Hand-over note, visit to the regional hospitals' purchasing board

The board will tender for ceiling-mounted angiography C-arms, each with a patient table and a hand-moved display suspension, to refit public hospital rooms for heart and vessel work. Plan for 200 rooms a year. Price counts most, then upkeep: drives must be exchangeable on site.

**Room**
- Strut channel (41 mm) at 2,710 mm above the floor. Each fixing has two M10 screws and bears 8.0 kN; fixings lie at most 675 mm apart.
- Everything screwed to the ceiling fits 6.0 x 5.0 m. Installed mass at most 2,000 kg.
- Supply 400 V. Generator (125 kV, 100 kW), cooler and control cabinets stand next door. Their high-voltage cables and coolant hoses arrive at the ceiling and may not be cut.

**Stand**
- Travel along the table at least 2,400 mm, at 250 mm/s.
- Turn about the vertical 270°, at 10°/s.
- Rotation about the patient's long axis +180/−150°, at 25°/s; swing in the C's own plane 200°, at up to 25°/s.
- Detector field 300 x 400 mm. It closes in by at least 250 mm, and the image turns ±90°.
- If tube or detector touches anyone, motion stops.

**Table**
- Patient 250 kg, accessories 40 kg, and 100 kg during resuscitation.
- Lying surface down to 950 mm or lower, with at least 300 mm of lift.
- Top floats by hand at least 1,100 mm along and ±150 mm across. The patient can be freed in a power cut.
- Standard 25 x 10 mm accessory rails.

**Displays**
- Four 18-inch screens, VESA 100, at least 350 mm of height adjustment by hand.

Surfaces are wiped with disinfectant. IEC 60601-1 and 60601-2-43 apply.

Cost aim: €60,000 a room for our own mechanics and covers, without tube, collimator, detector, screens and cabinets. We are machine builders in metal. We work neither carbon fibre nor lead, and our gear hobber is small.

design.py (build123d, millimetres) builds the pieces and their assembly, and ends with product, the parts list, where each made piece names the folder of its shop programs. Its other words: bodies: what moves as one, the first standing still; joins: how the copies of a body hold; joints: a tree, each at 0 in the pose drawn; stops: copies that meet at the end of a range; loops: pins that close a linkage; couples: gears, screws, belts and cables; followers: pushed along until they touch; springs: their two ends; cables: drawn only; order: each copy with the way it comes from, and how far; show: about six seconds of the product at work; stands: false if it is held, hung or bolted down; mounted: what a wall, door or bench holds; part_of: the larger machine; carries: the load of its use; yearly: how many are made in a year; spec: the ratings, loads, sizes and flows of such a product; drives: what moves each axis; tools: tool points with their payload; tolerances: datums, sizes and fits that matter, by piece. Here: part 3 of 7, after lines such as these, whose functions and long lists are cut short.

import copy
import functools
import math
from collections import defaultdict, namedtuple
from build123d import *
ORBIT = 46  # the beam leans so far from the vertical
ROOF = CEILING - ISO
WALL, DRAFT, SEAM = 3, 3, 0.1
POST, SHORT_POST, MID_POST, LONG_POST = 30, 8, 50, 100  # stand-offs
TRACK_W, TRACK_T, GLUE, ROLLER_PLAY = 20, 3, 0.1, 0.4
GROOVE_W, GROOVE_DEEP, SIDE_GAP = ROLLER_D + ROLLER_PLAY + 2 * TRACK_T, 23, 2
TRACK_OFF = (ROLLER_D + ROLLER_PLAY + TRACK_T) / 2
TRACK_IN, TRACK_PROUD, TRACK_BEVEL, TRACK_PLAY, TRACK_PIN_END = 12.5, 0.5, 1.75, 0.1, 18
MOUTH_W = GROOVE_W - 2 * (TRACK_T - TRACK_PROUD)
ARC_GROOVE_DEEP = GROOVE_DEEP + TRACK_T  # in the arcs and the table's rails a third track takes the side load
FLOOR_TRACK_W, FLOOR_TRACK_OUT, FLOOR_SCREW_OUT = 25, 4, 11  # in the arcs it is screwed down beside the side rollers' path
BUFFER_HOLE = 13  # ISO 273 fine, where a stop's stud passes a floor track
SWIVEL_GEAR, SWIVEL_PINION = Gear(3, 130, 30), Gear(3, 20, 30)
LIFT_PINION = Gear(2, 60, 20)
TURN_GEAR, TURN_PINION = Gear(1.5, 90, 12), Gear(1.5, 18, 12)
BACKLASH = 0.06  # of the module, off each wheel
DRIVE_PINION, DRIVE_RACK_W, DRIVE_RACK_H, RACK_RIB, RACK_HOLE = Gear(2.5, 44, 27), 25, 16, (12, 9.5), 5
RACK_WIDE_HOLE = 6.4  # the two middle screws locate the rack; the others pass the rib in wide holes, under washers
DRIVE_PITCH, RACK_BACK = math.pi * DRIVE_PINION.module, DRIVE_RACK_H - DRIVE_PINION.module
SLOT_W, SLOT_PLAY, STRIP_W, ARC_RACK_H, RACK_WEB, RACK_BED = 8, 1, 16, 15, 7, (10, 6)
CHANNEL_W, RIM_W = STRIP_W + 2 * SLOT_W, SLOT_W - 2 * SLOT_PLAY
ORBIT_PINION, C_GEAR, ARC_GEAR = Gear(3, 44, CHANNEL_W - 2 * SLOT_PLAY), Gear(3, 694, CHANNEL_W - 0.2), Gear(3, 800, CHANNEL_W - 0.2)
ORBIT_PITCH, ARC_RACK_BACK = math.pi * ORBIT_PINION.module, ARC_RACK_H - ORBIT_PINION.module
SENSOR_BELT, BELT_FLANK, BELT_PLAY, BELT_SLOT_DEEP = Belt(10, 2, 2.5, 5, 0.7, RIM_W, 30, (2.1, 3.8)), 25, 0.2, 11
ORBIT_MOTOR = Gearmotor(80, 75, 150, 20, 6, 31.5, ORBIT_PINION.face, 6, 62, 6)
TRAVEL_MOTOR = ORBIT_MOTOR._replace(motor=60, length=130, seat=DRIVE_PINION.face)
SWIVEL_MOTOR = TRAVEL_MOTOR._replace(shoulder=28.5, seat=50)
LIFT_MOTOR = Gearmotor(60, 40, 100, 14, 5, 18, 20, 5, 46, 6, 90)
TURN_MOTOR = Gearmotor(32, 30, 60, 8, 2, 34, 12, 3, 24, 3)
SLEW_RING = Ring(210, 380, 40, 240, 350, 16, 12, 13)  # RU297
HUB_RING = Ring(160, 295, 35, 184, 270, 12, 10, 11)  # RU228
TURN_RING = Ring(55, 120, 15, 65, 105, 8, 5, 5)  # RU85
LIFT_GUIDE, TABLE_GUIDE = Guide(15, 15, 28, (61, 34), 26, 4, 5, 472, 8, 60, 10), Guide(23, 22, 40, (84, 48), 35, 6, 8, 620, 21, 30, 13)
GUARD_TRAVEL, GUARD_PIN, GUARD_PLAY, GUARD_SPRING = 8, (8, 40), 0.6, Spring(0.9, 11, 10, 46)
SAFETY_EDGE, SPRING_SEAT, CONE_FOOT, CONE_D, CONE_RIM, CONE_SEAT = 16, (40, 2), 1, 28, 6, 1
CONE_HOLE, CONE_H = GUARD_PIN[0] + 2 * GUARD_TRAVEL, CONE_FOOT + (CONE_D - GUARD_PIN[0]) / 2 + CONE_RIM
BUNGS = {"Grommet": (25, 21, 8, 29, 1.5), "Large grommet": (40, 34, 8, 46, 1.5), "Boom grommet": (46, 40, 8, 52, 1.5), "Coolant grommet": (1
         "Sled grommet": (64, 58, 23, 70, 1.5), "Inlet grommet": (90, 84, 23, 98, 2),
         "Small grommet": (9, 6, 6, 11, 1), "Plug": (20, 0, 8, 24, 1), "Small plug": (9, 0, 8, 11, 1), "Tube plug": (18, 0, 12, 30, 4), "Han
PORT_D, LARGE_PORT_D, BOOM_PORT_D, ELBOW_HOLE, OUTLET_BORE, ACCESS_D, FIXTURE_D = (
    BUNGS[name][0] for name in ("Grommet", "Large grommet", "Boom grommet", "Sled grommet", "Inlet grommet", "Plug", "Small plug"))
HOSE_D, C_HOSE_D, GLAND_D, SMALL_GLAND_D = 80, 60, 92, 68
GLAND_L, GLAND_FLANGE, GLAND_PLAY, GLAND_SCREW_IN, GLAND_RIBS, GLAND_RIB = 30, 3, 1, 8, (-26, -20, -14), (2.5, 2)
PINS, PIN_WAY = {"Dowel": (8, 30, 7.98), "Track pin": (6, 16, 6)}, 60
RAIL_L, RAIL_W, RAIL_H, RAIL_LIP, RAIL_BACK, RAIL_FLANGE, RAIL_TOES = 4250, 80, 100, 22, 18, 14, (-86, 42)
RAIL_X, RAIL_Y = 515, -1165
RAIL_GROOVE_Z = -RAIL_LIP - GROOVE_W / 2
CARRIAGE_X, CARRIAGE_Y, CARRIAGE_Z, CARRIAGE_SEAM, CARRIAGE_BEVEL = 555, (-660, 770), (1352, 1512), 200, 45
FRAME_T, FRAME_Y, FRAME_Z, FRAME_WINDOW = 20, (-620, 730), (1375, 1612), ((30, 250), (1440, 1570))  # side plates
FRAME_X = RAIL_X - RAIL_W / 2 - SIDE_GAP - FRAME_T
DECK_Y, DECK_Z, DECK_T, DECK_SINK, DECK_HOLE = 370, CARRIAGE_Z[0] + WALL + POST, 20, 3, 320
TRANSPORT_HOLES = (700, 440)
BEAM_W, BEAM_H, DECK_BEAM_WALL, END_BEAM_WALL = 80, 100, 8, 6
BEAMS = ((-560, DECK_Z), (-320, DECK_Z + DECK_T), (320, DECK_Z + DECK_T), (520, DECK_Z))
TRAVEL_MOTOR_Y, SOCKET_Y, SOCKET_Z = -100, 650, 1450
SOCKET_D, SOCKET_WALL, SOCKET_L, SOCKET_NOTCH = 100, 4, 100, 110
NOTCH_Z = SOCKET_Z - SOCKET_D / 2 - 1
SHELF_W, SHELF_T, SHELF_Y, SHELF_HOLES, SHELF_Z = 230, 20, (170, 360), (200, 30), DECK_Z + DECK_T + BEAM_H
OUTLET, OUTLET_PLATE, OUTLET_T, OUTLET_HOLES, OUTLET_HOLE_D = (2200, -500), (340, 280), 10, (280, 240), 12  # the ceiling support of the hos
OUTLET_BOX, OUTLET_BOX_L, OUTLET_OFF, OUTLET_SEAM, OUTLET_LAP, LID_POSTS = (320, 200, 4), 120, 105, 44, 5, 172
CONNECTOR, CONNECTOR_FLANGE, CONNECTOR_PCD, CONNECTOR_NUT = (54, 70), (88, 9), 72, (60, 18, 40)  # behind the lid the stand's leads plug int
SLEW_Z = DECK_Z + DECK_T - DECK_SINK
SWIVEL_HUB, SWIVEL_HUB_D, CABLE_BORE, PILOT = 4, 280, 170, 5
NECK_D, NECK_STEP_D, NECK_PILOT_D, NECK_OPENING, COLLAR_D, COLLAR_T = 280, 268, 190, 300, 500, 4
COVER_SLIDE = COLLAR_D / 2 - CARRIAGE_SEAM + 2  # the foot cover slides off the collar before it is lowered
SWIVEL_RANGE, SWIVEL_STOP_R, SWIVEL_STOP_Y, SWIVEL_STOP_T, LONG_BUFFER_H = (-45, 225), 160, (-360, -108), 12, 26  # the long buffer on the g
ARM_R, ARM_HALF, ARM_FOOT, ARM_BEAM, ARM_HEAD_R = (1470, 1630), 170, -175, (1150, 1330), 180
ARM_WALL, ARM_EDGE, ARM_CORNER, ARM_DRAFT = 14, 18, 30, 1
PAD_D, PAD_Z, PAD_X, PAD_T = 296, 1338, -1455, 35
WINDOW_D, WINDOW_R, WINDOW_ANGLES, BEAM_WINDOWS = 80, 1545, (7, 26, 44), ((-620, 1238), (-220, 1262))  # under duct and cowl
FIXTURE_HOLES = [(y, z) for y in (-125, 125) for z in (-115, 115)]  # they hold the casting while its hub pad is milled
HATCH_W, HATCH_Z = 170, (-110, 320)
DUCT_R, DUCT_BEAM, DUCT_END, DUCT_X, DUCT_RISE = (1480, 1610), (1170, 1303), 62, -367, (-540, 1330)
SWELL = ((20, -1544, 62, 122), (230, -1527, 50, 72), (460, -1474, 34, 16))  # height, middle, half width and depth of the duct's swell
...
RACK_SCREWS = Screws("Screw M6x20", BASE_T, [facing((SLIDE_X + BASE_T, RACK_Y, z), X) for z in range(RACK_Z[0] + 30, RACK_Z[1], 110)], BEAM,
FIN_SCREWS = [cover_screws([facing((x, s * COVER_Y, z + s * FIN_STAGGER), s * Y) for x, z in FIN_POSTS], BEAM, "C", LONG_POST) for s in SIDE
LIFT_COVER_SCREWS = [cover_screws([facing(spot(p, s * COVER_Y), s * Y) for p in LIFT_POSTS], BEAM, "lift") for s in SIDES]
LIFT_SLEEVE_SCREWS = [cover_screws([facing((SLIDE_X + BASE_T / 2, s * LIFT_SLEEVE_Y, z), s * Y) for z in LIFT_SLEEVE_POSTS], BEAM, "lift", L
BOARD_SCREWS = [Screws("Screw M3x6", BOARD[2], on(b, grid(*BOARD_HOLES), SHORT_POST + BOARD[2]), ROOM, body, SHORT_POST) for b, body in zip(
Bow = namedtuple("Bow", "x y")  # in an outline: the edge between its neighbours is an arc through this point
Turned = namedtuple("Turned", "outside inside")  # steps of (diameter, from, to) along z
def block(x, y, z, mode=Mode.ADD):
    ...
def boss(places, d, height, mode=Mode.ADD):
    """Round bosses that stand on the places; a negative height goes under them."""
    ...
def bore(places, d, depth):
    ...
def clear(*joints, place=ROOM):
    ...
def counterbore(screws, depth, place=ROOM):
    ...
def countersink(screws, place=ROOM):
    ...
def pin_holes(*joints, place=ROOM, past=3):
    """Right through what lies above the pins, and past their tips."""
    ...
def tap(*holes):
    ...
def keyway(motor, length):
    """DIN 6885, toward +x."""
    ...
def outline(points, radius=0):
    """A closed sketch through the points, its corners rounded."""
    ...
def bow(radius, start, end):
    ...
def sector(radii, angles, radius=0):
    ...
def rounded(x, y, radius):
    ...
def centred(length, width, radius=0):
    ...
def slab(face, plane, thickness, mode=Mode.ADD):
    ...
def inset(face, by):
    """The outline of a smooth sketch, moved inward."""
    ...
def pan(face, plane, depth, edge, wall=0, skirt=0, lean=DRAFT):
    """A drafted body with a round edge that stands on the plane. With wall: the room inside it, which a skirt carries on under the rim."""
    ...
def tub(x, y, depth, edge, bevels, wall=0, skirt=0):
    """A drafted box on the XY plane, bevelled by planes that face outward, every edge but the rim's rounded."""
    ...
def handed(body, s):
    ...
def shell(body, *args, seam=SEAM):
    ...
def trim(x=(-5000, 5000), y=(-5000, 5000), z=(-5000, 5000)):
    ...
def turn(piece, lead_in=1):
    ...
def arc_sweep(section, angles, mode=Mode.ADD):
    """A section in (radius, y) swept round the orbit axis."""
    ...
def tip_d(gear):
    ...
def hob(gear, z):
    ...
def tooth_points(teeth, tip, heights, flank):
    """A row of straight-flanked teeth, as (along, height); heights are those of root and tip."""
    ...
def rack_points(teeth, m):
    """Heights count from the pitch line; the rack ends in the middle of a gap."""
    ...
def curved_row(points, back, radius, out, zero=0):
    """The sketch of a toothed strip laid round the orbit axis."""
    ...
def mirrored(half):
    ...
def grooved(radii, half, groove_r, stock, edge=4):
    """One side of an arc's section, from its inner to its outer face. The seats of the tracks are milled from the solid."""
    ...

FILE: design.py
def notch(face, floor, y, width):
    """Points of a channel in the face of a section, toward +y."""
    return [(r, y + s * width / 2) for r, s in ((face, -1), (floor, -1), (floor, 1), (face, 1))]


def dovetail(sunk):
    """The seat of a straight track that lies so deep in it, as (across, depth)."""
    foot = TRACK_W / 2 + TRACK_PLAY
    mouth = foot - TRACK_BEVEL * sunk / TRACK_T
    return [(-mouth, 0), (-foot, sunk), (foot, sunk), (mouth, 0)]


def nosed(radius, x, half):
    """An outline's round nose about the origin, from (x, half) to (x, -half)."""
    lean = math.degrees(math.atan2(half, x) + math.acos(radius / math.hypot(x, half)))
    return [(x, half), (radius * cos(lean), radius * sin(lean)), Bow(-radius, 0), (radius * cos(lean), -radius * sin(lean)), (x, -half)]


# ------------------------------------------------------------------ ceiling
RAIL_RIB = TRAVEL_RACK_PLACE.position.X + DRIVE_RACK_W / 2 - RAIL_X
GROOVE_FLANK = [(0, MOUTH_W / 2), *((TRACK_IN + across, MOUTH_W / 2 + depth) for across, depth in dovetail(TRACK_T - TRACK_PROUD)), (GROOVE_DEEP, MOUTH_W / 2)]
RAIL_SECTION = [(RAIL_TOES[0], 0), (RAIL_TOES[0], -RAIL_FLANGE), (-RAIL_W / 2, -RAIL_FLANGE), *((x - RAIL_W / 2, RAIL_GROOVE_Z + z) for x, z in mirrored(GROOVE_FLANK)),
                (-RAIL_W / 2, -RAIL_H), *((RAIL_RIB + i * RACK_RIB[0], -RAIL_H - j * RACK_RIB[1]) for i, j in ((0, 0), (0, 1), (1, 1), (1, 0))),
                (RAIL_BACK, -RAIL_H), (RAIL_BACK, -RAIL_FLANGE), (RAIL_TOES[1], -RAIL_FLANGE), (RAIL_TOES[1], 0)]
RAIL_HOLLOW = [(RAIL_FLOOR + 14, -RAIL_LIP), (RAIL_FLOOR + 14, RAIL_FLANGE - RAIL_H), (RAIL_BACK - 8, RAIL_FLANGE - RAIL_H), (RAIL_BACK - 8, -RAIL_LIP)]


def make_ceiling_rail():
    place, seats = TRAVEL_RACK_PLACE.inverse() * RAILS[1], TRAVEL_RACK_SCREWS.seats
    middle = len(seats) // 2
    with BuildPart() as rail:
        slab(outline(RAIL_SECTION) - outline(RAIL_HOLLOW), side(RAIL_L / 2), RAIL_L)
        clear(RAIL_SCREWS, place=RAILS[0])
        clear(TRAVEL_RACK_SCREWS, place=place)
        bore([place.inverse() * seat for seat in seats[:middle - 1] + seats[middle + 1:]], RACK_WIDE_HOLE, RACK_RIB[0] + 1)
        pin_holes(RAIL_PINS[0], place=RAILS[0])
        tap(RAIL_BUFFERS.taps(RAILS[0]))
    return rail.part


TRACK_SECTION = [(x, z) for z, x in mirrored([(-TRACK_T / 2, TRACK_W / 2 - TRACK_BEVEL), (TRACK_T / 2, TRACK_W / 2)])]


def make_straight_track(length, stops=None):
    """It runs on its narrow face, toward -z. A floor track is held by the studs of its rail's stops, the others by a pin."""
    with BuildPart() as track:
        slab(outline(TRACK_SECTION), side(length / 2), length)
        if stops:
            bore([Pos(0, s * stops, TRACK_T / 2) for s in SIDES], BUFFER_HOLE, TRACK_T)
        else:
            bore([Pos(0, length / 2 - TRACK_PIN_END, TRACK_T / 2)], PINS["Track pin"][0], TRACK_T)
    return track.part


def make_rail_track():
    return make_straight_track(RAIL_L)


def make_travel_rack():
    points = rack_points(TRAVEL_TEETH, DRIVE_PINION.module)
    with BuildPart() as rack:
        slab(outline([*((along, -up) for along, up in points), *((points[k][0], RACK_BACK) for k in (-1, 0))]), Plane.YZ.offset(-DRIVE_RACK_W / 2), DRIVE_RACK_W)
        tap(TRAVEL_RACK_SCREWS.taps())
    return rack.part


def make_outlet_plate():
    """Beside the connectors it is open as wide as the hose, so that the high-voltage cables and coolant hoses pass with their plugs on."""
    with BuildPart() as plate:
        slab(centred(*OUTLET_PLATE, 20), Plane.XY, OUTLET_T)
        bore([Pos(OUTLET_OFF, 0, OUTLET_T)], OUTLET_BORE, OUTLET_T)
        bore(CONNECTORS, CONNECTOR[0] + 1, OUTLET_T)
        bore(on(ROOM, grid(*OUTLET_HOLES), OUTLET_T), OUTLET_HOLE_D, OUTLET_T)
        tap(CONNECTOR_SCREWS.taps(), LID_SCREWS.taps(), OUTLET_EARTH.taps())
    return plate.part


def make_outlet_box():
    with BuildPart() as box:
        slab(box_tube(*OUTLET_BOX), Plane.XY, -OUTLET_BOX_L)
    return box.part


def make_outlet_floor():
    length, width = (size / 2 + OUTLET_LAP for size in OUTLET_BOX[:2])
    with BuildPart() as floor:
        slab(rounded((OUTLET_SEAM, length), (-width, width), 6), Plane.XY, OUTLET_T)
        bore([Pos(OUTLET_OFF, 0, OUTLET_T)], OUTLET_BORE, OUTLET_T)
    return floor.part


def make_outlet_lid():
    """It comes off with the hose in place, and bares all four connectors."""
    length, width = (size / 2 + OUTLET_LAP for size in OUTLET_BOX[:2])
    with BuildPart() as lid:
        slab(rounded((-length, OUTLET_SEAM - 1), (-width, width), 6), Plane.XY.offset(-OUTLET_BOX_L), -WALL)
        clear(LID_SCREWS)
    return lid.part


def make_hose_socket():
    with BuildPart() as socket:
        with BuildSketch():
            Circle(SOCKET_D / 2)
            Circle(SOCKET_D / 2 - SOCKET_WALL, mode=Mode.SUBTRACT)
        extrude(amount=SOCKET_L)
        clear(SOCKET_GLANDS[0].screws)
    return socket.part


# ------------------------------------------------------------------ carriage and swivel
def make_carriage_side(s=1):
    with BuildPart() as plate:
        slab(rounded(FRAME_Y, FRAME_Z, 15) - rounded(*FRAME_WINDOW, 25), Plane.YZ.offset(s * (FRAME_X + FRAME_T / 2) - FRAME_T / 2), FRAME_T)
        tap(CARRIAGE_ROLLERS.taps())
        if s > 0:
            bore([TRAVEL_DRIVE * Pos(0, 0, FRAME_T)], 0.6 * TRAVEL_MOTOR.box + 3, FRAME_T)
            bore([facing((FRAME_X + FRAME_T, SOCKET_Y, SOCKET_Z), X)], OUTLET_BORE, FRAME_T)
            clear(TRAVEL_MOTOR_SCREWS)
            tap(CARRIAGE_EARTH.taps())
    return plate.part


def make_drive_side():
    return make_carriage_side(1)


def make_idle_side():
    return make_carriage_side(-1)


def box_tube(width, height, wall):
    return centred(width, height, 2 * wall) - centred(width - 2 * wall, height - 2 * wall, wall)


def beam_place(k):
    return Pos(0, BEAMS[k][0], BEAMS[k][1] + BEAM_H / 2)


def make_deck_beam():
    with BuildPart() as beam:
        slab(box_tube(BEAM_W, BEAM_H, DECK_BEAM_WALL), Plane.YZ.offset(-FRAME_X), 2 * FRAME_X)
        tap(SHELF_SCREWS.taps(beam_place(2)))
    return beam.part


def make_end_beam():
    with BuildPart() as beam:
        slab(box_tube(BEAM_W, BEAM_H, END_BEAM_WALL), Plane.YZ.offset(-FRAME_X), 2 * FRAME_X)
        tap(HEAD_COVER_SCREWS.taps(beam_place(0)))
    return beam.part


def make_carriage_deck():
    with BuildPart() as deck:
        slab(centred(2 * FRAME_X, 2 * DECK_Y), Plane.XY.offset(DECK_Z), DECK_T)
        bore([Pos(0, 0, DECK_Z + DECK_T)], DECK_HOLE, DECK_T)
        bore([Pos(0, 0, DECK_Z + DECK_T)], SLEW_RING.od + WIDE_FIT, DECK_SINK)
        bore(on(ROOM, grid(*TRANSPORT_HOLES), DECK_Z + DECK_T), CLEARANCE[8], DECK_T)
        tap(SLEW_SCREWS.taps(), HEAD_COVER_SCREWS.taps(), FOOT_COVER_SCREWS.taps())
    return deck.part


def make_motor_shelf():
    with BuildPart() as shelf:
        slab(rounded((-SHELF_W / 2, SHELF_W / 2), SHELF_Y, 10), Plane.XY.offset(SHELF_Z), SHELF_T)
        bore([SWIVEL_DRIVE * Pos(0, 0, SHELF_T)], 0.6 * SWIVEL_MOTOR.box + FIT, SHELF_T)
        clear(SWIVEL_MOTOR_SCREWS, SHELF_SCREWS)
    return shelf.part


def make_swivel_stop():
    """It sits on the other deck beam, in the same holes as the motor's shelf, and reaches over the swivel gear."""
    with BuildPart() as plate:
        slab(rounded((-SHELF_W / 2, SHELF_W / 2), SWIVEL_STOP_Y, 10), Plane.XY.offset(SHELF_Z), SWIVEL_STOP_T)
        clear(SWIVEL_STOP_SCREWS)
        tap(SWIVEL_STOPS.taps())
    return plate.part


PINION_HUB = SWIVEL_MOTOR.seat - SWIVEL_PINION.face
SWIVEL_GEAR_BLANK = Turned([(SLEW_RING.bore - FIT, -PILOT, 0), (SWIVEL_HUB_D, 0, SWIVEL_HUB), (tip_d(SWIVEL_GEAR), SWIVEL_HUB, SWIVEL_HUB + SWIVEL_GEAR.face)], [(CABLE_BORE, -PILOT, SWIVEL_HUB + SWIVEL_GEAR.face)])
SWIVEL_PINION_BLANK = Turned([(40, 0, PINION_HUB), (tip_d(SWIVEL_PINION), PINION_HUB, SWIVEL_MOTOR.seat)], [(SWIVEL_MOTOR.shaft, 0, SWIVEL_MOTOR.seat)])
DRIVE_PINION_BLANK = Turned([(tip_d(DRIVE_PINION), 0, DRIVE_PINION.face)], [(ORBIT_MOTOR.shaft, 0, DRIVE_PINION.face)])
ORBIT_PINION_BLANK = Turned([(tip_d(ORBIT_PINION), 0, ORBIT_PINION.face)], [(ORBIT_MOTOR.shaft, 0, ORBIT_PINION.face)])
PINION_WAIST = (108, RIM_W, ORBIT_PINION.face - RIM_W)  # it straddles the strip
NECK_BLANK = Turned([(NECK_PILOT_D - WIDE_FIT, PAD_Z - PILOT, PAD_Z), (NECK_STEP_D, PAD_Z, PAD_Z + COLLAR_T + 0.2), (NECK_D, PAD_Z + COLLAR_T + 0.2, SLEW_Z), (SLEW_RING.bore - FIT, SLEW_Z, SLEW_Z + PILOT)],
                    [(CABLE_BORE, PAD_Z - PILOT, SLEW_Z + PILOT)])
SWIVEL_GEAR_PLACE = Pos(0, 0, SLEW_Z + SLEW_RING.width) * Rot(0, 0, 90)


def make_swivel_gear():
    with BuildPart() as gear:
        turn(SWIVEL_GEAR_BLANK)
        hob(SWIVEL_GEAR, SWIVEL_HUB)
        clear(NECK_SCREWS, place=SWIVEL_GEAR_PLACE)
        tap(SWIVEL_PIN.taps(SWIVEL_GEAR_PLACE))
    return gear.part


def make_swivel_pinion():
    with BuildPart() as pinion:
        turn(SWIVEL_PINION_BLANK)
        hob(SWIVEL_PINION, PINION_HUB)
        keyway(SWIVEL_MOTOR, SWIVEL_MOTOR.seat)
    return pinion.part


def make_drive_pinion():
    with BuildPart() as pinion:
        turn(DRIVE_PINION_BLANK, 0.5)
        hob(DRIVE_PINION, 0)
        keyway(ORBIT_MOTOR, DRIVE_PINION.face)
    return pinion.part


def make_orbit_pinion():
    d, low, high = PINION_WAIST
    with BuildPart() as pinion:
        turn(ORBIT_PINION_BLANK, 0.5)
        revolve(Plane.XZ.location * rounded((d / 2, d), (low, high), 0), Axis.Z, mode=Mode.SUBTRACT)
        hob(ORBIT_PINION, 0)
        keyway(ORBIT_MOTOR, ORBIT_PINION.face)
    return pinion.part


def make_swivel_neck():
    with BuildPart() as neck:
        turn(NECK_BLANK)
        clear(NECK_SCREWS)
    return neck.part


def make_swivel_collar():
    with BuildPart() as collar:
        with BuildSketch():
            Circle(COLLAR_D / 2)
            Circle(NECK_STEP_D / 2 + 0.25, mode=Mode.SUBTRACT)
        extrude(amount=COLLAR_T)
    return collar.part


def carriage_cover_body(s, wall=0, skirt=0):
    """The head (-1) or foot (1) end of the tub; it runs on past the seam."""
    ends = (CARRIAGE_Y[0], CARRIAGE_SEAM + 80) if s < 0 else (CARRIAGE_SEAM - 80, CARRIAGE_Y[1])
    depth = CARRIAGE_Z[1] - CARRIAGE_Z[0]
    bevels = [Plane((k * (CARRIAGE_X - depth * tan(DRAFT) - CARRIAGE_BEVEL), 0, depth), z_dir=(k, 0, 1)) for k in SIDES]
    return Pos(0, 0, CARRIAGE_Z[1]) * Rot(0, 180, 0) * tub((-CARRIAGE_X, CARRIAGE_X), ends, depth, 18, bevels, wall, skirt)


def make_head_cover():
    with BuildPart() as cover:
        shell(carriage_cover_body, -1)
        trim(y=(-5000, CARRIAGE_SEAM - 1))
        with BuildSketch(Plane.XY.offset(CARRIAGE_Z[0] - 1)):  # open to the seam, so that the cover slides off the neck
            SlotCenterPoint((0, CARRIAGE_SEAM / 2), (0, 0), NECK_OPENING)
        extrude(amount=WALL + 2, mode=Mode.SUBTRACT)
        clear(HEAD_COVER_SCREWS)
    return cover.part


def make_foot_cover():
    with BuildPart() as cover:
        shell(carriage_cover_body, 1)
        trim(y=(CARRIAGE_SEAM + 1, 5000))
        block((CARRIAGE_X - 30, CARRIAGE_X + 10), (SOCKET_Y - SOCKET_NOTCH / 2 - COVER_SLIDE, SOCKET_Y + SOCKET_NOTCH / 2), (NOTCH_Z, ROOF), Mode.SUBTRACT)
        clear(FOOT_COVER_SCREWS)
    return cover.part


# ------------------------------------------------------------------ support arm and rotation joint
TOP_PAD, HUB_PAD = Pos(0, 0, PAD_Z), facing((PAD_X, 0, 0), X, Z)
WINDOWS = [facing(spot(p, -ARM_HALF), -Y) for p in (*(polar(WINDOW_R, a) for a in WINDOW_ANGLES), *BEAM_WINDOWS)]


@functools.cache
def arm_body(wall=0):
    """The arm without its pads, drafted both ways from its middle plane; with wall, the cored room."""
    (inner, outer), (under, top) = ARM_R, ARM_BEAM
    profile = outline([(-leg(inner, ARM_FOOT), ARM_FOOT), Bow(*polar(inner, 25)), (-leg(inner, under), under), (ARM_HEAD_R + 80, under), (ARM_HEAD_R + 80, top),
                       (-leg(outer, top), top), Bow(*polar(outer, 25)), (-leg(outer, ARM_FOOT), ARM_FOOT)], ARM_CORNER)
    half = pan(profile, Plane.XZ, ARM_HALF, ARM_EDGE + wall / 3, wall, lean=ARM_DRAFT)
    with BuildPart() as body:
        add(half)
        mirror(about=Plane.XZ)
        with BuildSketch(Plane.XY.offset(under - 10)):
            with Locations((200, 0)):
                Rectangle(400, 500)
            Circle(ARM_HEAD_R - wall, mode=Mode.SUBTRACT)
        extrude(amount=top - under + 20, mode=Mode.SUBTRACT)
        if wall:
            boss([TOP_PAD], PAD_D - 10, -PAD_T, Mode.SUBTRACT)
    return body.part


def hatch(reach):
    """The service opening in the arm's back, from the middle of the room to x = reach."""
    with BuildPart() as opening:
        with BuildSketch(Plane.YZ.offset(-sum(ARM_R) / 2)):
            with Locations((0, sum(HATCH_Z) / 2)):
                SlotOverall(HATCH_Z[1] - HATCH_Z[0], HATCH_W, rotation=90)
        extrude(amount=reach + sum(ARM_R) / 2)
    return opening.part


def window_prints(height):
    with BuildPart() as prints:
        with Locations(*[w * Pos(0, 0, -ARM_WALL - 4) for w in WINDOWS]):
            Cone(WINDOW_D / 2, WINDOW_D / 2 - height * tan(3), height, align=UP)
    return prints.part

def make_support_arm():
    with BuildPart() as arm:
        add(arm_body())
        boss([TOP_PAD], PAD_D, -20)
        boss([HUB_PAD], PAD_D, -26)
        add(arm_body(ARM_WALL), mode=Mode.SUBTRACT)
        add(hatch(-ARM_R[1] - 10), mode=Mode.SUBTRACT)
        add(window_prints(40), mode=Mode.SUBTRACT)
        bore([TOP_PAD], CABLE_BORE, PAD_T + 5)
        bore([TOP_PAD], NECK_PILOT_D, PILOT + 1)
        bore([HUB_PAD], REDUCER_D + 3, PAD_T + 5)
        bore([facing((PAD_X, y, z), X) for y, z in FIXTURE_HOLES], FIXTURE_D, ARM_R[1] + PAD_X + 5)
        tap(*(s.taps() for s in (NECK_SCREWS, CUFF_SCREWS, SERVICE_SCREWS)), REDUCER_SCREWS.taps()._replace(depth=PAD_T))
        tap(*(s.taps()._replace(depth=ARM_WALL + 1) for s in (DUCT_SCREWS, COWL_SCREWS, ARM_EARTH)))
    return arm.part


def duct_body(wall=0, skirt=0):
    (inner, outer), (under, top), end = DUCT_R, DUCT_BEAM, DUCT_END - 60
    profile = outline([(-leg(inner, end), end), Bow(*polar(inner, 25)), (-leg(inner, under), under), (DUCT_X + 60, under), (DUCT_X + 60, DUCT_RISE[1]), (DUCT_RISE[0], top),
                       (-leg(outer, top), top), Bow(*polar(outer, 25)), (-leg(outer, end), end)], 22)
    with BuildPart() as swell:
        for z, x, half, depth in SWELL:
            with BuildSketch(Plane.XY.offset(z - wall / 6)):
                with Locations((x, -ARM_HALF)):
                    Ellipse(half - wall / cos(30), depth - wall / cos(15), rotation=180)
        loft()
        trim(y=(-1000, -ARM_HALF - 4))
    with BuildPart() as body:
        add(pan(profile, side(-ARM_HALF), POST + WALL, 12, wall, skirt))
        add(swell.part)
    return body.part


def make_cable_duct():
    with BuildPart() as duct:
        shell(duct_body)
        trim(x=(-5000, DUCT_X), z=(DUCT_END, 5000))
        clear(DUCT_SCREWS)
    return duct.part


def cowl_body(wall=0, skirt=0):
    return pan(outline(COWL, 24), side(-ARM_HALF), MID_POST + WALL, 16, wall, skirt)


def make_swivel_cowl():
    with BuildPart() as cowl:
        shell(cowl_body)
        clear(COWL_SCREWS)
    return cowl.part


CUFF_RIM = Plane(CUFF.inverse() * Pos(CUFF_AT))  # level, under the end of the duct


def cuff_body(wall=0, skirt=0):
    """A cup with a flat side toward the arm; z runs along the hose."""
    with BuildSketch() as section:
        Circle(CUFF_D / 2)
        add(rounded((0, CUFF_BACK - 0.3), (-CUFF_D / 2, CUFF_D / 2), 0))
        fillet(section.vertices().group_by(Axis.X)[-1], 16)
    return pan(section.face(), Plane.XY, CUFF_L, 8, wall, 20 + skirt, CUFF_DRAFT[0])


def cuff_lug():
    width, height = CUFF_LUG
    with BuildPart() as lug:
        with BuildSketch(Plane.XY.offset(10)):
            add(rounded((CUFF_BACK - WALL, CUFF_BACK), (-width / 2, width / 2), 0))
        extrude(amount=-height - 10, taper=CUFF_DRAFT[1])
        split(bisect_by=CUFF_RIM)
    return lug.part


def make_duct_cuff():
    with BuildPart() as cuff:
        shell(cuff_body)
        split(bisect_by=CUFF_RIM, keep=Keep.BOTTOM)
        add(cuff_lug())
        bore([Pos(0, 0, CUFF_L)], GLAND_D, WALL + 1)
        clear(CUFF_SCREWS, place=CUFF)
    return cuff.part


def service_body(wall=0, skirt=0):
    """A flange on the arm's back with a blister over the motor; x points away from the isocentre."""
    back, half = ARM_R[1] + GLUE + WALL - wall, SERVICE_W / 2 + 25
    base = ARM_R[1] - 65 - skirt
    with BuildPart() as body:
        arc_sweep(outline([(base - 20, -half), (back - half * tan(ARM_DRAFT), -half), (back, 0), (back - half * tan(ARM_DRAFT), half), (base - 20, half)]), (168, 192))
        add(pan(centred(BLISTER[1] + 12, BLISTER[0] + 12, 60), Plane.YZ.offset(ARM_R[1] - 50), BLISTER_R - ARM_R[1] + 50, 25, wall, lean=8))
        fillet(body.edges(Select.NEW), 6 + wall)
        trim(x=(base, 5000))
    return body.part


def make_service_cover():
    with BuildPart() as cover:
        shell(service_body)
        trim(y=(-SERVICE_W / 2, SERVICE_W / 2), z=(-SERVICE_L / 2, SERVICE_L / 2))
        clear(SERVICE_SCREWS, place=SERVICE)
    return cover.part


DRUM_L = HUB_X + HUB_RING.width - 2 - PAD_X
DRUM_BLANK = Turned([(DRUM_D, 0, DRUM_L)], [(REDUCER_D, 0, DRUM_FLOOR), (DRUM_ROOM, DRUM_FLOOR, HUB_X - PAD_X), (HUB_RING.od, HUB_X - PAD_X, DRUM_L)])
FLANGE_L = FLAT_X - REDUCER_X[1] - SHIM_T
FLANGE_BLANK = Turned([(HUB_RING.bore - FIT, 0, FLANGE_L - FLANGE_T), (FLANGE_D, FLANGE_L - FLANGE_T, FLANGE_L)], [(FLANGE_BORE, 0, FLANGE_FLOOR), (FLANGE_POCKET, FLANGE_FLOOR, FLANGE_L)])
SHIM_PLACE, FLANGE_PLACE = (facing((REDUCER_X[1] + x, 0, 0), X, Z) for x in (0, SHIM_T))


def make_hub_drum():
    with BuildPart() as drum:
        turn(DRUM_BLANK)
        clear(REDUCER_SCREWS, place=HUB_PAD)
        tap(HUB_RING_SCREWS.taps(HUB_PAD))
    return drum.part


def make_hub_flange():
    with BuildPart() as flange:
        turn(FLANGE_BLANK)
        clear(FLANGE_SCREWS, ARC_SCREWS, place=FLANGE_PLACE)
        bore([FLANGE_PLACE.inverse() * seat for seat in HUB_PIN_SEATS], HUB_PIN[0], HUB_PIN[1] + 1)
    return flange.part


def make_hub_shim(thickness=SHIM_T):
    with BuildPart() as shim:
        with BuildSketch():
            Circle(REDUCER_OUT[0] / 2 - 1)
            Circle(FLANGE_BORE / 2, mode=Mode.SUBTRACT)
        extrude(amount=thickness)
        clear(FLANGE_SCREWS, place=SHIM_PLACE)
    return shim.part


def make_motor_plate():
    """It carries the second brake; the motor slides in its slots to tension the belt."""
    plane = Plane.YZ.offset(MOTOR_X - MOTOR_PLATE_T)
    with BuildPart() as plate:
        slab(rounded((-MOTOR_PLATE_W / 2, MOTOR_PLATE_W / 2), (-SAFETY_BRAKE[0] / 2, STAGE_SPAN + 60), 12), plane, MOTOR_PLATE_T)
        bore([SAFETY], SAFETY_HUB[0] + 4, MOTOR_PLATE_T)
        with BuildSketch(plane):
            with Locations((0, STAGE_SPAN)):
                SlotCenterToCenter(TENSION_SLOT, SERVO_PILOT + 0.5, rotation=90)
                with GridLocations(SERVO_HOLES, SERVO_HOLES, 2, 2):
                    SlotCenterToCenter(TENSION_SLOT, CLEARANCE[6], rotation=90)
        extrude(amount=MOTOR_PLATE_T, mode=Mode.SUBTRACT)
        clear(MOTOR_PLATE_SCREWS)
        tap(SAFETY_SCREWS.taps())
    return plate.part


# ------------------------------------------------------------------ outer arc
def arc_section(stock=0):
    """stock: what the extrusion leaves in grooves and channel, to be milled after rolling."""
    return [*mirrored(grooved(ARC_R, ARC_HALF, ARC_GROOVE_R, stock)), *notch(ARC_R[0], rack_floor(ARC_GEAR, -1) - stock, DRIVE_Y, CHANNEL_W - 2 * stock)]


def c_section(stock=0):
    flank, belt_slot = grooved(C_R, C_HALF, C_GROOVE_R, stock), [] if stock else notch(C_R[1], C_R[1] - BELT_SLOT_DEEP, SENSOR_Y, SLOT_W)
    return [*flank, *belt_slot[::-1], *notch(C_R[1], rack_floor(C_GEAR, 1) + stock, -DRIVE_Y, CHANNEL_W - 2 * stock)[::-1], *((r, -y) for r, y in flank[::-1])]


def hollow(inner, outer, half, corner):
    return mirrored([(inner, half - corner / 2), (inner + corner / 2, half), (outer - corner, half), (outer, half - corner)])


def c_hollow():
    """The bed of the rack runs out into the near corner."""
    points, (_, outer, half, corner), bed = hollow(*C_ROOM), C_ROOM, rack_floor(C_GEAR, 1) - RACK_BED[0]
    edge = CHANNEL_W / 2 + RACK_BED[1] - DRIVE_Y
    return [*points[:4], (outer, edge), (bed, edge), (bed, bed - outer + corner - half), *points[5:]]


ARC_HOLLOW, C_HOLLOW = [*hollow(*ARC_ROOM, 8), *notch(ARC_ROOM[0], rack_floor(ARC_GEAR, -1) + RACK_BED[0], DRIVE_Y, CHANNEL_W + 2 * RACK_BED[1])], c_hollow()


def make_outer_arc():
    with BuildPart() as arc:
        arc_sweep(outline(arc_section()) - outline(ARC_HOLLOW), ARC_ANGLES)
        trim(x=(FLAT_X, 5000))
        boss(ARC_SCREWS.seats, ACCESS_D, 160, Mode.SUBTRACT)
        clear(ARC_SCREWS)
        bore([seat * Pos(0, 0, 1) for seat in HUB_PIN_SEATS], *HUB_PIN)
        boss(ARC_PLUGS.seats, PLUG_SINK[0], 10, Mode.SUBTRACT)
        pin_holes(ARC_TRACK_PINS)
        tap(*(s.taps() for s in (ARC_STOPS, ARC_FOOT_SCREWS, ARC_TOP_SCREWS, ARC_RACK_SCREWS, FENDER_SCREWS, SADDLE_SCREWS, *ARC_FLOOR_SCREWS)))
    return arc.part


def make_curved_track(radius, angles, pins):
    with BuildPart() as track:
        slab(sector((radius - TRACK_T / 2, radius + TRACK_T / 2), angles), side(TRACK_W / 2), TRACK_W)
        bore([radial(a) * facing((radius + TRACK_T / 2, 0, 0), X) for a in pins], PINS["Track pin"][0], TRACK_T + 1)
    return track.part


def make_curved_strip(radii, angles, y, screws):
    with BuildPart() as strip:
        slab(sector(radii, angles), side(y[1]), y[1] - y[0])
        countersink(screws)
    return strip.part


def make_floor_track(radius, half, angles, screws):
    return make_curved_strip([radius + FLOOR_TRACK_OUT + s * FLOOR_TRACK_W / 2 for s in SIDES], angles, (GROOVE_DEEP - half, ARC_GROOVE_DEEP - half), screws[0])


def make_arc_inner_track():
    return make_curved_track(ARC_GROOVE_R - TRACK_OFF, ARC_ANGLES, ARC_PINS)


def make_arc_outer_track():
    return make_curved_track(ARC_GROOVE_R + TRACK_OFF, ARC_ANGLES, ARC_PINS)


def make_arc_floor_track():
    return make_floor_track(ARC_GROOVE_R, ARC_HALF, ARC_FLOOR_TRACK, ARC_FLOOR_SCREWS)


def cap_body(k, wall=0, skirt=0):
    """The lower (0) or upper (1) end cap of the arc; the back of the lower one slopes, to clear the floor."""
    height = CAP_POSTS[k] + WALL
    slope = Plane((ARC_R[0] + TOE_TIP, 0, height), z_dir=(height - 15, 0, ARC_R[1] - ARC_R[0] - TOE_TIP))
    return tub(ARC_R, (-ARC_HALF, ARC_HALF), height, CAP_EDGE, [] if k else [slope], wall, skirt)


def make_cap(k, screws):
    with BuildPart() as cap:
        shell(cap_body, k)
        clear(screws, place=ARC_ENDS[k])
    return cap.part


def make_arc_toe():
    return make_cap(0, ARC_FOOT_SCREWS)


def make_arc_cap():
    return make_cap(1, ARC_TOP_SCREWS)


ARC_STRIP_R, C_STRIP_R = (ARC_R[0], rack_floor(ARC_GEAR, -1) - RACK_WEB), (rack_floor(C_GEAR, 1) + RACK_WEB, C_R[1])


def make_curved_rack(gear, teeth, out, strip, screws, place):
    """Both rows of teeth are cut in one, so they share the load; the groove between them locates the strip."""
    with BuildPart() as rack:
        slab(curved_row(rack_points(teeth, gear.module), ARC_RACK_BACK, pitch_r(gear), out), side(gear.face / 2), gear.face)
        arc_sweep(rounded(strip, [s * (STRIP_W + WIDE_FIT) / 2 for s in SIDES], 0), (-150, 150), Mode.SUBTRACT)
        clear(screws, place=place)
    return rack.part


def make_arc_rack():
    return make_curved_rack(ARC_GEAR, ARC_TEETH, -1, ARC_STRIP_R, ARC_RACK_SCREWS, ARC_RACK_PLACE)


def make_arc_strip():
    return make_curved_strip(ARC_STRIP_R, ARC_ANGLES, [s * STRIP_W / 2 + DRIVE_Y for s in SIDES], ARC_RACK_SCREWS)


def saddle_body(wall=0, skirt=0):
    """A tongue that rises from a land over its two posts to the drum; y points down the arc."""
    (tip, root), (narrow, wide), (foot, top), land = SADDLE_Y, SADDLE_HALF, SADDLE_Z, SADDLE_POST + WALL
    tongue = outline([(-narrow, tip), (narrow, tip), (wide, root), (-wide, root)], SADDLE_CORNER)
    profile = outline([(tip - 50, -100), (root + 50, -100), (root + 50, top), (SADDLE_RAMP[1], top), (SADDLE_RAMP[0], land), (tip - 50, land)], SADDLE_CORNER)
    with BuildPart() as body:
        slab(inset(tongue, wall / cos(DRAFT)), Plane.XY.offset(foot - skirt), top - foot + skirt + 1)
        draft(body.faces().sort_by(Axis.Z)[1:-1], Plane.XY, DRAFT)
        slab(inset(profile, wall), Plane.YZ.offset(-ARC_HALF), 2 * ARC_HALF, Mode.INTERSECT)
        fillet(body.edges().filter_by(lambda e: e.bounding_box().min.Z > 0), SADDLE_EDGE - wall)
    return body.solid()


def make_hub_saddle():
    with BuildPart() as saddle:
        shell(saddle_body)
        trim(y=(-5000, SADDLE_END))
        bore([Pos(0, SADDLE_NOTCH_Y, SADDLE_Z[1])], 2 * SADDLE_NOTCH_R, SADDLE_Z[1])
        bore([Pos(ARC_HALF, 0, -ARC_R[1]) * facing((0, 0, 0), X, -Z)], 2 * (ARC_R[1] + SEAM), 2 * ARC_HALF)
        clear(SADDLE_SCREWS, place=SADDLE)
    return saddle.part


FENDER_BLANK = Turned([(FENDER_FOOT[0], 0, FENDER_FOOT[1]), FENDER_FOOT[2:]], [(0, 0, FENDER_FOOT[-1])])


def make_fender_foot():
    with BuildPart() as foot:
        turn(FENDER_BLANK)
        clear(FENDER_SCREWS, place=FENDER_FEET[0])
    return foot.part


def make_fender_bar():
    d, length = FENDER_BAR
    with BuildPart() as bar:
        boss([facing((-length / 2, 0, FENDER_FOOT[-1] - FENDER_SINK[0] + d / 2), X, Y)], d, length)
        chamfer(bar.edges().filter_by(GeomType.CIRCLE), FENDER_CHAMFER)
        boss([Pos(s * FENDER_Y, 0) for s in SIDES], FENDER_SEAT, FENDER_FOOT[-1], Mode.SUBTRACT)
        clear(FENDER_SCREWS, place=FENDER)
        counterbore(FENDER_SCREWS, d, FENDER)
    return bar.part


# ------------------------------------------------------------------ sled
def make_cheek(k):
    s = SIDES[k]
    with BuildPart() as cheek:
        slab(sector(SLED_R, SLED_ANGLES, 12), side(s * (SLED_Y + CHEEK_T / 2) + CHEEK_T / 2), CHEEK_T)
        bore([ELBOWS[k]], ELBOW_HOLE, CHEEK_T)
        clear(BLOCK_SCREWS[k], CHEEK_SCREWS[k])
        pin_holes(BLOCK_DOWELS[k], CHEEK_DOWELS[k])
        tap(*(joint[k].taps() for joint in (CHEEK_ROLLERS, CHEEK_ECCENTRICS, SLED_COVER_SCREWS, ELBOW_SCREWS)))
        tap(Taps(LOCK_D, [facing(spot(polar(ARC_GROOVE_R, ARC_LOCK), s * SLED_Y), -s * Y)], CHEEK_T))
    return cheek.part


def make_near_cheek():
    return make_cheek(0)


def make_far_cheek():
    return make_cheek(1)


def make_roller_block():
    (inner, outer), (low, high), (first, last) = BLOCK_HORN_R, BLOCK_HORN_ANGLES, BLOCK_ANGLES
    edge = [*bow(BLOCK_R[0], first, last), *bow(inner, last, high), *bow(outer, high, last), *bow(BLOCK_R[1], last, first), *bow(outer, first, low), *bow(inner, low, first)]
    with BuildPart() as plate:
        slab(outline(edge, 8), side(BLOCK_T - SLED_Y), BLOCK_T)
        pin_holes(BLOCK_DOWELS[0], past=BLOCK_T)
        tap(*(joint[0].taps()._replace(depth=BLOCK_T) for joint in (BLOCK_ROLLERS, BLOCK_ECCENTRICS)), BLOCK_SCREWS[0].taps())
        tap(Taps(LOCK_D, [facing(spot(polar(C_GROOVE_R, C_LOCK), -SLED_Y), -Y)], BLOCK_T))
    return plate.part


def make_sled_tie():
    with BuildPart() as tie:
        Box(TIE_W, 2 * SLED_Y, TIE_T)
        clear(WEB_SCREWS, place=TIES[0])
        pin_holes(WEB_DOWELS, *CHEEK_DOWELS, place=TIES[0])
        tap(*(screws.taps(TIES[0]) for screws in CHEEK_SCREWS), WIPER_SCREWS[0].taps(TIES[0])._replace(depth=TIE_T))
    return tie.part


def make_sled_wiper():
    with BuildPart() as wiper:
        slab(centred(ARC_R[0] - C_R[1] - 2 * WIPER_GAP, 2 * SLED_Y - WIPER_GAP, 2), Plane.XY, WIPER_T)
        clear(WIPER_SCREWS[0], place=WIPERS[0])
        counterbore(WEB_SCREWS, WIPER_T, WIPERS[0])
    return wiper.part


def make_drive_web():
    with BuildPart() as web:
        slab(sector(WEB_R, SLED_ANGLES), side(WEB_T / 2), WEB_T)
        with Locations(*[tie * Pos(0, 0, -s * TIE_T / 2) for tie, s in zip(TIES, SIDES)]):
            Box(200, 50, 2 * TIE_T, mode=Mode.SUBTRACT)
        bore([drive * Pos(0, 0, WEB_T) for drive in (ORBIT_DRIVE, SLED_DRIVE)], 0.6 * ORBIT_MOTOR.box + FIT, WEB_T)
        bore([facing(spot(polar(*ELBOW_AT), WEB_T / 2), Y)], ELBOW_HOLE, WEB_T)
        clear(ORBIT_MOTOR_SCREWS, SLED_MOTOR_SCREWS, ENCODER_SCREWS)
        counterbore(ENCODER_SCREWS, WEB_T)
        pin_holes(WEB_DOWELS)
        tap(WEB_SCREWS.taps(), SLED_EARTH.taps())
    return web.part


def sled_cover_body(s, wall=0, skirt=0):
    return handed(pan(sector(SLED_R, (SLED_ANGLES[0] - 0.4, SLED_COVER_TOP), 32), side(-SLED_Y - CHEEK_T), POST + WALL, 26, wall, skirt), s)


def make_sled_cover(k):
    with BuildPart() as cover:
        shell(sled_cover_body, SIDES[k])
        clear(SLED_COVER_SCREWS[k])
    return cover.part


def make_near_sled_cover():
    return make_sled_cover(0)


def make_far_sled_cover():
    return make_sled_cover(1)


def make_hose_elbow():
    with BuildPart() as elbow:
        with BuildLine(Plane.XZ) as spine:
            FilletPolyline((0, 0), (0, ELBOW_RISE + ELBOW_BEND), (ELBOW_BEND + ELBOW_RUN, ELBOW_RISE + ELBOW_BEND), radius=ELBOW_BEND)
        with BuildSketch():
            Circle(ELBOW_D / 2)
            Circle(ELBOW_D / 2 - WALL, mode=Mode.SUBTRACT)
        sweep(path=spine.wire())
        boss([ROOM], *ELBOW_FLANGE)
        bore([Pos(0, 0, ELBOW_FLANGE[1])], ELBOW_HOLE + 10, ELBOW_FLANGE[1])
        boss([ELBOW_MOUTH], ELBOW_COLLAR, -GLAND_L - 3)
        bore([ELBOW_MOUTH], ELBOW_D - 2 * WALL, GLAND_L + 4)
        bore([ELBOW_MOUTH], GLAND_D, GLAND_L)
        clear(ELBOW_GLANDS[0].screws)
        clear(ELBOW_SCREWS[0], place=ELBOWS[0])
    return elbow.part

# ------------------------------------------------------------------ C and tube end
def make_c_arc():
    with BuildPart() as c:
        arc_sweep(outline(c_section()) - outline(C_HOLLOW), C_ANGLES)
        block((C_TIPS[0], 500), (-200, 200), (0, 1200), Mode.SUBTRACT)
        block((C_TIPS[1], 500), (-200, 200), (-1200, 0), Mode.SUBTRACT)
        bore([c_port(*p) for p in FIN_PORTS], PORT_D, 14)
        bore(C_WINDOW_HOLES, C_WINDOW[1], C_WINDOW_DEEP)
        pin_holes(C_TRACK_PINS)
        tap(*(s.taps() for s in (C_STOPS, TUBE_BRACKET_SCREWS, LIFT_BRACKET_SCREWS, FITTING_SCREWS, C_RACK_SCREWS, *C_FLOOR_SCREWS)))
    return c.part


def make_c_inner_track():
    return make_curved_track(C_GROOVE_R - TRACK_OFF, C_TRACK, C_PINS)


def make_c_outer_track():
    return make_curved_track(C_GROOVE_R + TRACK_OFF, C_TRACK, C_PINS)


def make_c_floor_track():
    return make_floor_track(C_GROOVE_R, C_HALF, C_FLOOR_TRACK, C_FLOOR_SCREWS)


def make_c_rack():
    return make_curved_rack(C_GEAR, C_TEETH, 1, C_STRIP_R, C_RACK_SCREWS, C_RACK_PLACE)


def make_c_strip():
    return make_curved_strip(C_STRIP_R, C_STRIP_HALF, [s * STRIP_W / 2 - DRIVE_Y for s in SIDES], C_RACK_SCREWS)


def make_sensor_belt():
    belt, zero = SENSOR_BELT, ORBIT_DRIVE_A + ORBIT
    points = tooth_points(arc_teeth(belt.pitch, SENSOR_BELT_R, C_BELT, zero), belt.tip, (belt.cord, belt.cord + belt.tooth), BELT_FLANK)
    with BuildPart() as strip:
        slab(curved_row(points, belt.back - belt.cord, SENSOR_BELT_R, 1, zero), side(SENSOR_Y + belt.width / 2), belt.width)
    return strip.part


def make_fitting_shell(s):
    length = FITTING_Y[1] - FITTING_Y[0]
    with BuildPart() as fitting:
        boss([FITTING_MOUTH], FITTING_D, -length)
        fillet(fitting.edges().sort_by(Axis.Y)[0], 10)
        block((FITTING_R, C_R[0] - 5), (FITTING_Y[0] + 8, 40), (-FITTING_D / 2 + 2, FITTING_D / 2 - 2))
        swing = math.degrees(FITTING_FOOT[0] / 2 / C_R[0])
        arc_sweep(rounded((C_R[0] - GLUE - FITTING_GRIP, C_R[0] - GLUE), (-FITTING_FOOT[1] / 2, FITTING_FOOT[1] / 2), 0), (180 - swing, 180 + swing))
        with Locations((FITTING_R, FITTING_EAR_Y)):
            Box(*FITTING_EAR[:2], 2 * FITTING_EAR[2])
        bore([FITTING_MOUTH], FITTING_D - 14, length - 8)
        bore([FITTING_MOUTH], SMALL_GLAND_D, GLAND_L)
        block((FITTING_R + 10, C_R[0] + 5), (FITTING_Y[0] + 13, 34), (-32, 32), Mode.SUBTRACT)
        trim(z=(s * SEAM, s * FITTING_FOOT[0]))
        clear(FITTING_SCREWS, place=FITTING)
        clear(FITTING_EAR_SCREWS, FITTING_GLAND.screws)
    return fitting.part


def make_c_fitting():
    return make_fitting_shell(-1)


def make_c_fitting_mate():
    return make_fitting_shell(1)


def make_tube_bracket():
    with BuildPart() as bracket:
        slab(rounded((-TUBE_BRACKET_W / 2, TUBE_BRACKET_W / 2), TUBE_BRACKET_Z, 16), Plane.YZ.offset(C_TIPS[1]), TUBE_BRACKET_T)
        clear(TUBE_BRACKET_SCREWS, TUBE_SCREWS)
        tap(END_CAP_SCREWS.taps())
    return bracket.part


def end_cap_body(wall=0, skirt=0):
    """Its back slopes with the C, so that it passes the sled's wiper."""
    low, high = END_CAP_Z
    slope = Plane((0, low, 0), z_dir=(0, -cos(END_CAP_SLOPE), sin(END_CAP_SLOPE)))
    return Plane.YZ.offset(C_TIPS[1] + 1).location * tub((-COVER_Y, COVER_Y), (low - 20, high), TUBE_BRACKET_T + POST + WALL - 1, 14, [slope], wall, skirt)


def make_end_cap():
    with BuildPart() as cap:
        shell(end_cap_body)
        clear(END_CAP_SCREWS)
    return cap.part


def tube_cover_body(s, wall=0, skirt=0):
    """It runs on past the tube bracket and the hood's rim, where it is trimmed open."""
    seat, end = C_R[0] - COVER_GAP, C_TIPS[1] + 50
    (rise, _), dip, hump, (nose, nose_z) = TUBE_NOSE
    profile = outline([(end, -leg(seat, end)), (end, TUBE_COVER_TOP + 45), (rise + 95, TUBE_COVER_TOP + 45), dip, hump, (nose + 60, nose_z), (nose + 40, -leg(seat, nose + 40)), Bow(0, -seat)], 19)
    middle = BULGE_SUNK - COVER_Y
    with BuildPart() as bulge:
        arc_sweep(Pos(BULGE_R, middle) * Face(Wire.make_circle(BULGE_D / 2 - wall)), BULGE_ANGLES)
        with Locations(*[radial(a) * Pos(BULGE_R, middle) for a in BULGE_ANGLES]):
            Sphere(BULGE_D / 2 - wall)
        trim(y=(-1000, middle - 2))
    with BuildPart() as body:
        add(pan(profile, Plane.XZ, COVER_Y, 10, wall, skirt))
        add(bulge.part)
    return handed(body.part, s)


def make_tube_cover(k):
    with BuildPart() as cover:
        shell(tube_cover_body, SIDES[k])
        trim(x=(-5000, C_TIPS[1] - 1), z=(-5000, TUBE_COVER_TOP))
        slab(centred(*C_WINDOW), Plane(C_WINDOWS[1]), 14, Mode.SUBTRACT)
        clear(TUBE_COVER_SCREWS[k])
    return cover.part


def make_near_tube_cover():
    return make_tube_cover(0)


def make_far_tube_cover():
    return make_tube_cover(1)


def hood_body(s, wall=0, skirt=0):
    with BuildSketch() as profile:
        add(rounded(HOOD_X, (HOOD_Z[0] - 60, HOOD_Z[1]), 0))
        fillet(profile.vertices().group_by(Axis.Y)[-1], HOOD_R)
        fillet(profile.vertices().group_by(Axis.Y)[0], HOOD_EDGE + 12)
    return handed(pan(profile.face(), Plane.XZ, HOOD_Y, HOOD_EDGE, wall, skirt), s)


def make_hood(k):
    with BuildPart() as hood:
        shell(hood_body, SIDES[k], seam=0)
        trim(z=(HOOD_Z[0], 0))
        clear(HOOD_SCREWS[k])
    return hood.part


def make_near_hood():
    return make_hood(0)


def make_far_hood():
    return make_hood(1)


def make_hood_bar():
    with BuildPart() as bar:
        Box(HOOD_BAR[0], 2 * (HOOD_Y - WALL), HOOD_BAR[1])
        with Locations(*[(0, s * HOOD_PIN_Y, HOOD_BAR[1] / 2) for s in SIDES]):
            CounterSinkHole(CONE_HOLE / 2, CONE_HOLE / 2 + CONE_SEAT, counter_sink_angle=90)
        tap(*(s.taps(HOOD_BARS[0]) for s in HOOD_SCREWS))
    return bar.part


CONE_BLANK = Turned([(GUARD_PIN[0], 0, CONE_FOOT), (CONE_D, CONE_H - CONE_RIM, CONE_H)], [(0, 0, CONE_H)])


def make_guard_cone():
    with BuildPart() as cone:
        turn(CONE_BLANK, 0.2)
        bore([Pos(0, 0, CONE_H)], CLEARANCE[5], CONE_H)
    return cone.part


def turntable_holes(k):
    bore([TURNTABLES[k]], BASE_HOLE, BASE_T)
    bore([TURNTABLES[k]], TURN_RING.od + FIT, TURN_SINK)
    bore([TURNTABLES[k] * TURN_DRIVE * Pos(0, 0, BASE_T)], 0.6 * TURN_MOTOR.box + FIT, BASE_T)
    clear(TURN_BASE_SCREWS[k], TURN_MOTOR_SCREWS[k])


def make_collimator_deck():
    with BuildPart() as deck:
        slab(rounded(DECK_PLATE_X, (-DECK_PLATE_W / 2, DECK_PLATE_W / 2), 10), Plane.XY.offset(PORT_Z), BASE_T)
        turntable_holes(0)
        bore([TURNTABLES[0] * Pos(*DECK_PORT)], PORT_D, BASE_T)
        clear(DECK_SCREWS)
        tap(BOARD_SCREWS[0].taps(BEAM), C_EARTH.taps(), SHIELD_SCREWS.taps(), HOOD_FLOAT.pins.taps(), HOOD_FLOAT.switches.taps())
    return deck.part


TURN_GEAR_H = sum(TURN_HUBS) + TURN_GEAR.face
TURN_GEAR_BLANK = Turned([(TURN_RING.bore - FIT, -TURN_SPIGOT, 0), (TURN_HUB_D[0], 0, TURN_HUBS[0]), (tip_d(TURN_GEAR), TURN_HUBS[0], TURN_GEAR_H - TURN_HUBS[1]),
                          (TURN_HUB_D[1], TURN_GEAR_H - TURN_HUBS[1], TURN_GEAR_H), (TURN_SPIGOT_D - FIT, TURN_GEAR_H, TURN_GEAR_H + TURN_SPIGOT)],
                         list(zip(TURN_BORES, (-TURN_SPIGOT, *TURN_BORE_STEPS), (*TURN_BORE_STEPS, TURN_GEAR_H + TURN_SPIGOT))))
TURN_PINION_BLANK = Turned([(tip_d(TURN_PINION), 0, TURN_PINION.face)], [(TURN_MOTOR.shaft, 0, TURN_PINION.face)])
TURN_GEAR_PLACES = [t * Pos(0, 0, TURN_RING.width) for t in TURN_RINGS]


def make_turntable_gear():
    with BuildPart() as gear:
        turn(TURN_GEAR_BLANK, 0.5)
        hob(TURN_GEAR, TURN_HUBS[0])
        clear(TURN_LOAD_SCREWS[0], place=TURN_GEAR_PLACES[0])
        tap(TURN_GEAR_SCREWS[0].taps(TURN_GEAR_PLACES[0]))
    return gear.part


def make_turntable_pinion():
    with BuildPart() as pinion:
        turn(TURN_PINION_BLANK, 0.5)
        hob(TURN_PINION, 0)
        keyway(TURN_MOTOR, TURN_PINION.face)
    return pinion.part


# ------------------------------------------------------------------ detector lift and detector
def make_lift_bracket():
    with BuildPart() as bracket:
        slab(rounded((-LIFT_BRACKET_Y, LIFT_BRACKET_Y), LIFT_BRACKET_Z, 8), Plane.YZ.offset(C_TIPS[0]), LIFT_BRACKET_T)
        slab(rounded((RACK_Y - 16, RACK_Y + 13), (LIFT_AXLE_Z - 62, LIFT_AXLE_Z + 62), 8), Plane.YZ.offset(C_TIPS[0]), LIFT_BRACKET_T, Mode.SUBTRACT)
        for name, y in LOOP_PORTS:
            bore([facing((C_TIPS[0], y, LOOP_Z), -X)], BUNGS[name][0], LIFT_BRACKET_T)
        clear(LIFT_BRACKET_SCREWS, FIN_WEB_SCREWS, GUIDE_BLOCK_SCREWS)
        for screws in (LIFT_BRACKET_SCREWS, FIN_WEB_SCREWS):
            counterbore(screws, LIFT_BRACKET_T)
        tap(BRACKET_STOP.taps()._replace(depth=LIFT_BRACKET_T))
    return bracket.part


def make_fin_web():
    with BuildPart() as web:
        slab(outline(FIN_WEB, 4), side(FIN_WEB_T / 2), FIN_WEB_T)
        bore([LIFT_DRIVE * Pos(0, 0, FIN_WEB_T)], 0.6 * LIFT_MOTOR.box + 0.3, FIN_WEB_T)
        clear(LIFT_MOTOR_SCREWS)
        tap(FIN_WEB_SCREWS.taps(), *(s.taps() for s in FIN_SCREWS))
    return web.part


def fin_body(s, wall=0, skirt=0):
    seat, end = C_R[0] - COVER_GAP, FIN_X + 50
    profile = outline([(end, FIN_TOE[1]), (end, leg(seat, end)), Bow(*polar(seat, 70)), (FIN_HEEL, leg(seat, FIN_HEEL)), Bow(*FIN_BELLY), FIN_TOE], 22)
    return handed(pan(profile, Plane.XZ, COVER_Y, 12, wall, skirt), s)


FIN_MOUTH_R = 4
FIN_MOUTH = ((LIFT_SLEEVE_X[0] - LIFT_SLEEVE_PLAY, FIN_X + 2 * FIN_MOUTH_R), [s * (LIFT_SLEEVE_Y + LIFT_SLEEVE_PLAY) for s in SIDES], (FIN_TOE[1] - 5, 30))


def make_fin_cover(k):
    x, y, (z, height) = FIN_MOUTH
    with BuildPart() as cover:
        shell(fin_body, SIDES[k])
        trim(x=(-5000, FIN_X))
        slab(rounded(x, y, FIN_MOUTH_R), Plane.XY.offset(z), height, Mode.SUBTRACT)
        bore([c_port(*p) * Pos(0, 0, 14) for p in FIN_PORTS], PORT_D, 14)
        clear(FIN_SCREWS[k])
    return cover.part


def make_near_fin_cover():
    return make_fin_cover(0)


def make_far_fin_cover():
    return make_fin_cover(1)


LIFT_PINION_BLANK = Turned([(tip_d(LIFT_PINION), 0, LIFT_PINION.face)], [(LIFT_MOTOR.shaft, 0, LIFT_PINION.face)])
RACK_PITCH, RACK_LINE = math.pi * LIFT_PINION.module, SLIDE_X - RACK_H + LIFT_PINION.module
RACK_GAPS = range(math.ceil((RACK_Z[0] - LIFT_AXLE_Z) / RACK_PITCH + 0.5), math.floor((RACK_Z[1] - LIFT_AXLE_Z) / RACK_PITCH + 0.5))


def make_lift_pinion():
    with BuildPart() as pinion:
        turn(LIFT_PINION_BLANK, 0.5)
        hob(LIFT_PINION, 0)
        keyway(LIFT_MOTOR, LIFT_PINION.face)
    return pinion.part


def make_lift_rack():
    m, half = LIFT_PINION.module, RACK_PITCH / 4 + BACKLASH * LIFT_PINION.module / 2
    gap = outline([(RACK_LINE + depth, s * (half - depth * tan(20))) for s, depth in ((-1, -m - 0.1), (-1, 1.25 * m), (1, 1.25 * m), (1, -m - 0.1))])
    with BuildPart() as rack:
        block((SLIDE_X - RACK_H, SLIDE_X), (RACK_Y - LIFT_PINION.face / 2, RACK_Y + LIFT_PINION.face / 2), RACK_Z)
        extrude([side(0).location * Pos(0, LIFT_AXLE_Z + k * RACK_PITCH) * gap for k in RACK_GAPS], amount=60, dir=-Y, mode=Mode.SUBTRACT)
        tap(RACK_SCREWS.taps())
    return rack.part


def make_lift_slide():
    with BuildPart() as slide:
        slab(rounded((-SLIDE_Y, SLIDE_Y), (FOOT_Z + BASE_T, GUIDE_TOP), 0), Plane.YZ.offset(SLIDE_X), BASE_T)
        for s in SIDES:
            block((SLIDE_X, GUIDE_X), (s * (GUIDE_Y - LIFT_GUIDE.width / 2), s * SLIDE_Y), (FOOT_Z, GUIDE_TOP), Mode.SUBTRACT)
        for name, y in LOOP_PORTS:
            bore([facing((SLIDE_X, y, LOOP_Z), -X)], BUNGS[name][0], BASE_T)
        clear(RACK_SCREWS)
        tap(*(s.taps() for s in (GUIDE_SCREWS, SLIDE_STOPS, *LIFT_SLEEVE_SCREWS)))
    return slide.part


def make_lift_foot():
    with BuildPart() as foot:
        slab(rounded((GUIDE_X + GUIDE_SEAT, FOOT_X), (-SLIDE_Y, SLIDE_Y), 4), Plane.XY.offset(FOOT_Z), BASE_T)
        turntable_holes(1)
    return foot.part


def make_lift_gusset():
    root = SLIDE_X + BASE_T
    with BuildPart() as gusset:
        slab(outline([(root, FOOT_Z + BASE_T), *GUSSET, (root, GUSSET[-1][1])]), side(-GUSSET_Y), BASE_T)
        tap(LIFT_COVER_SCREWS[0].taps()._replace(depth=BASE_T))
    return gusset.part
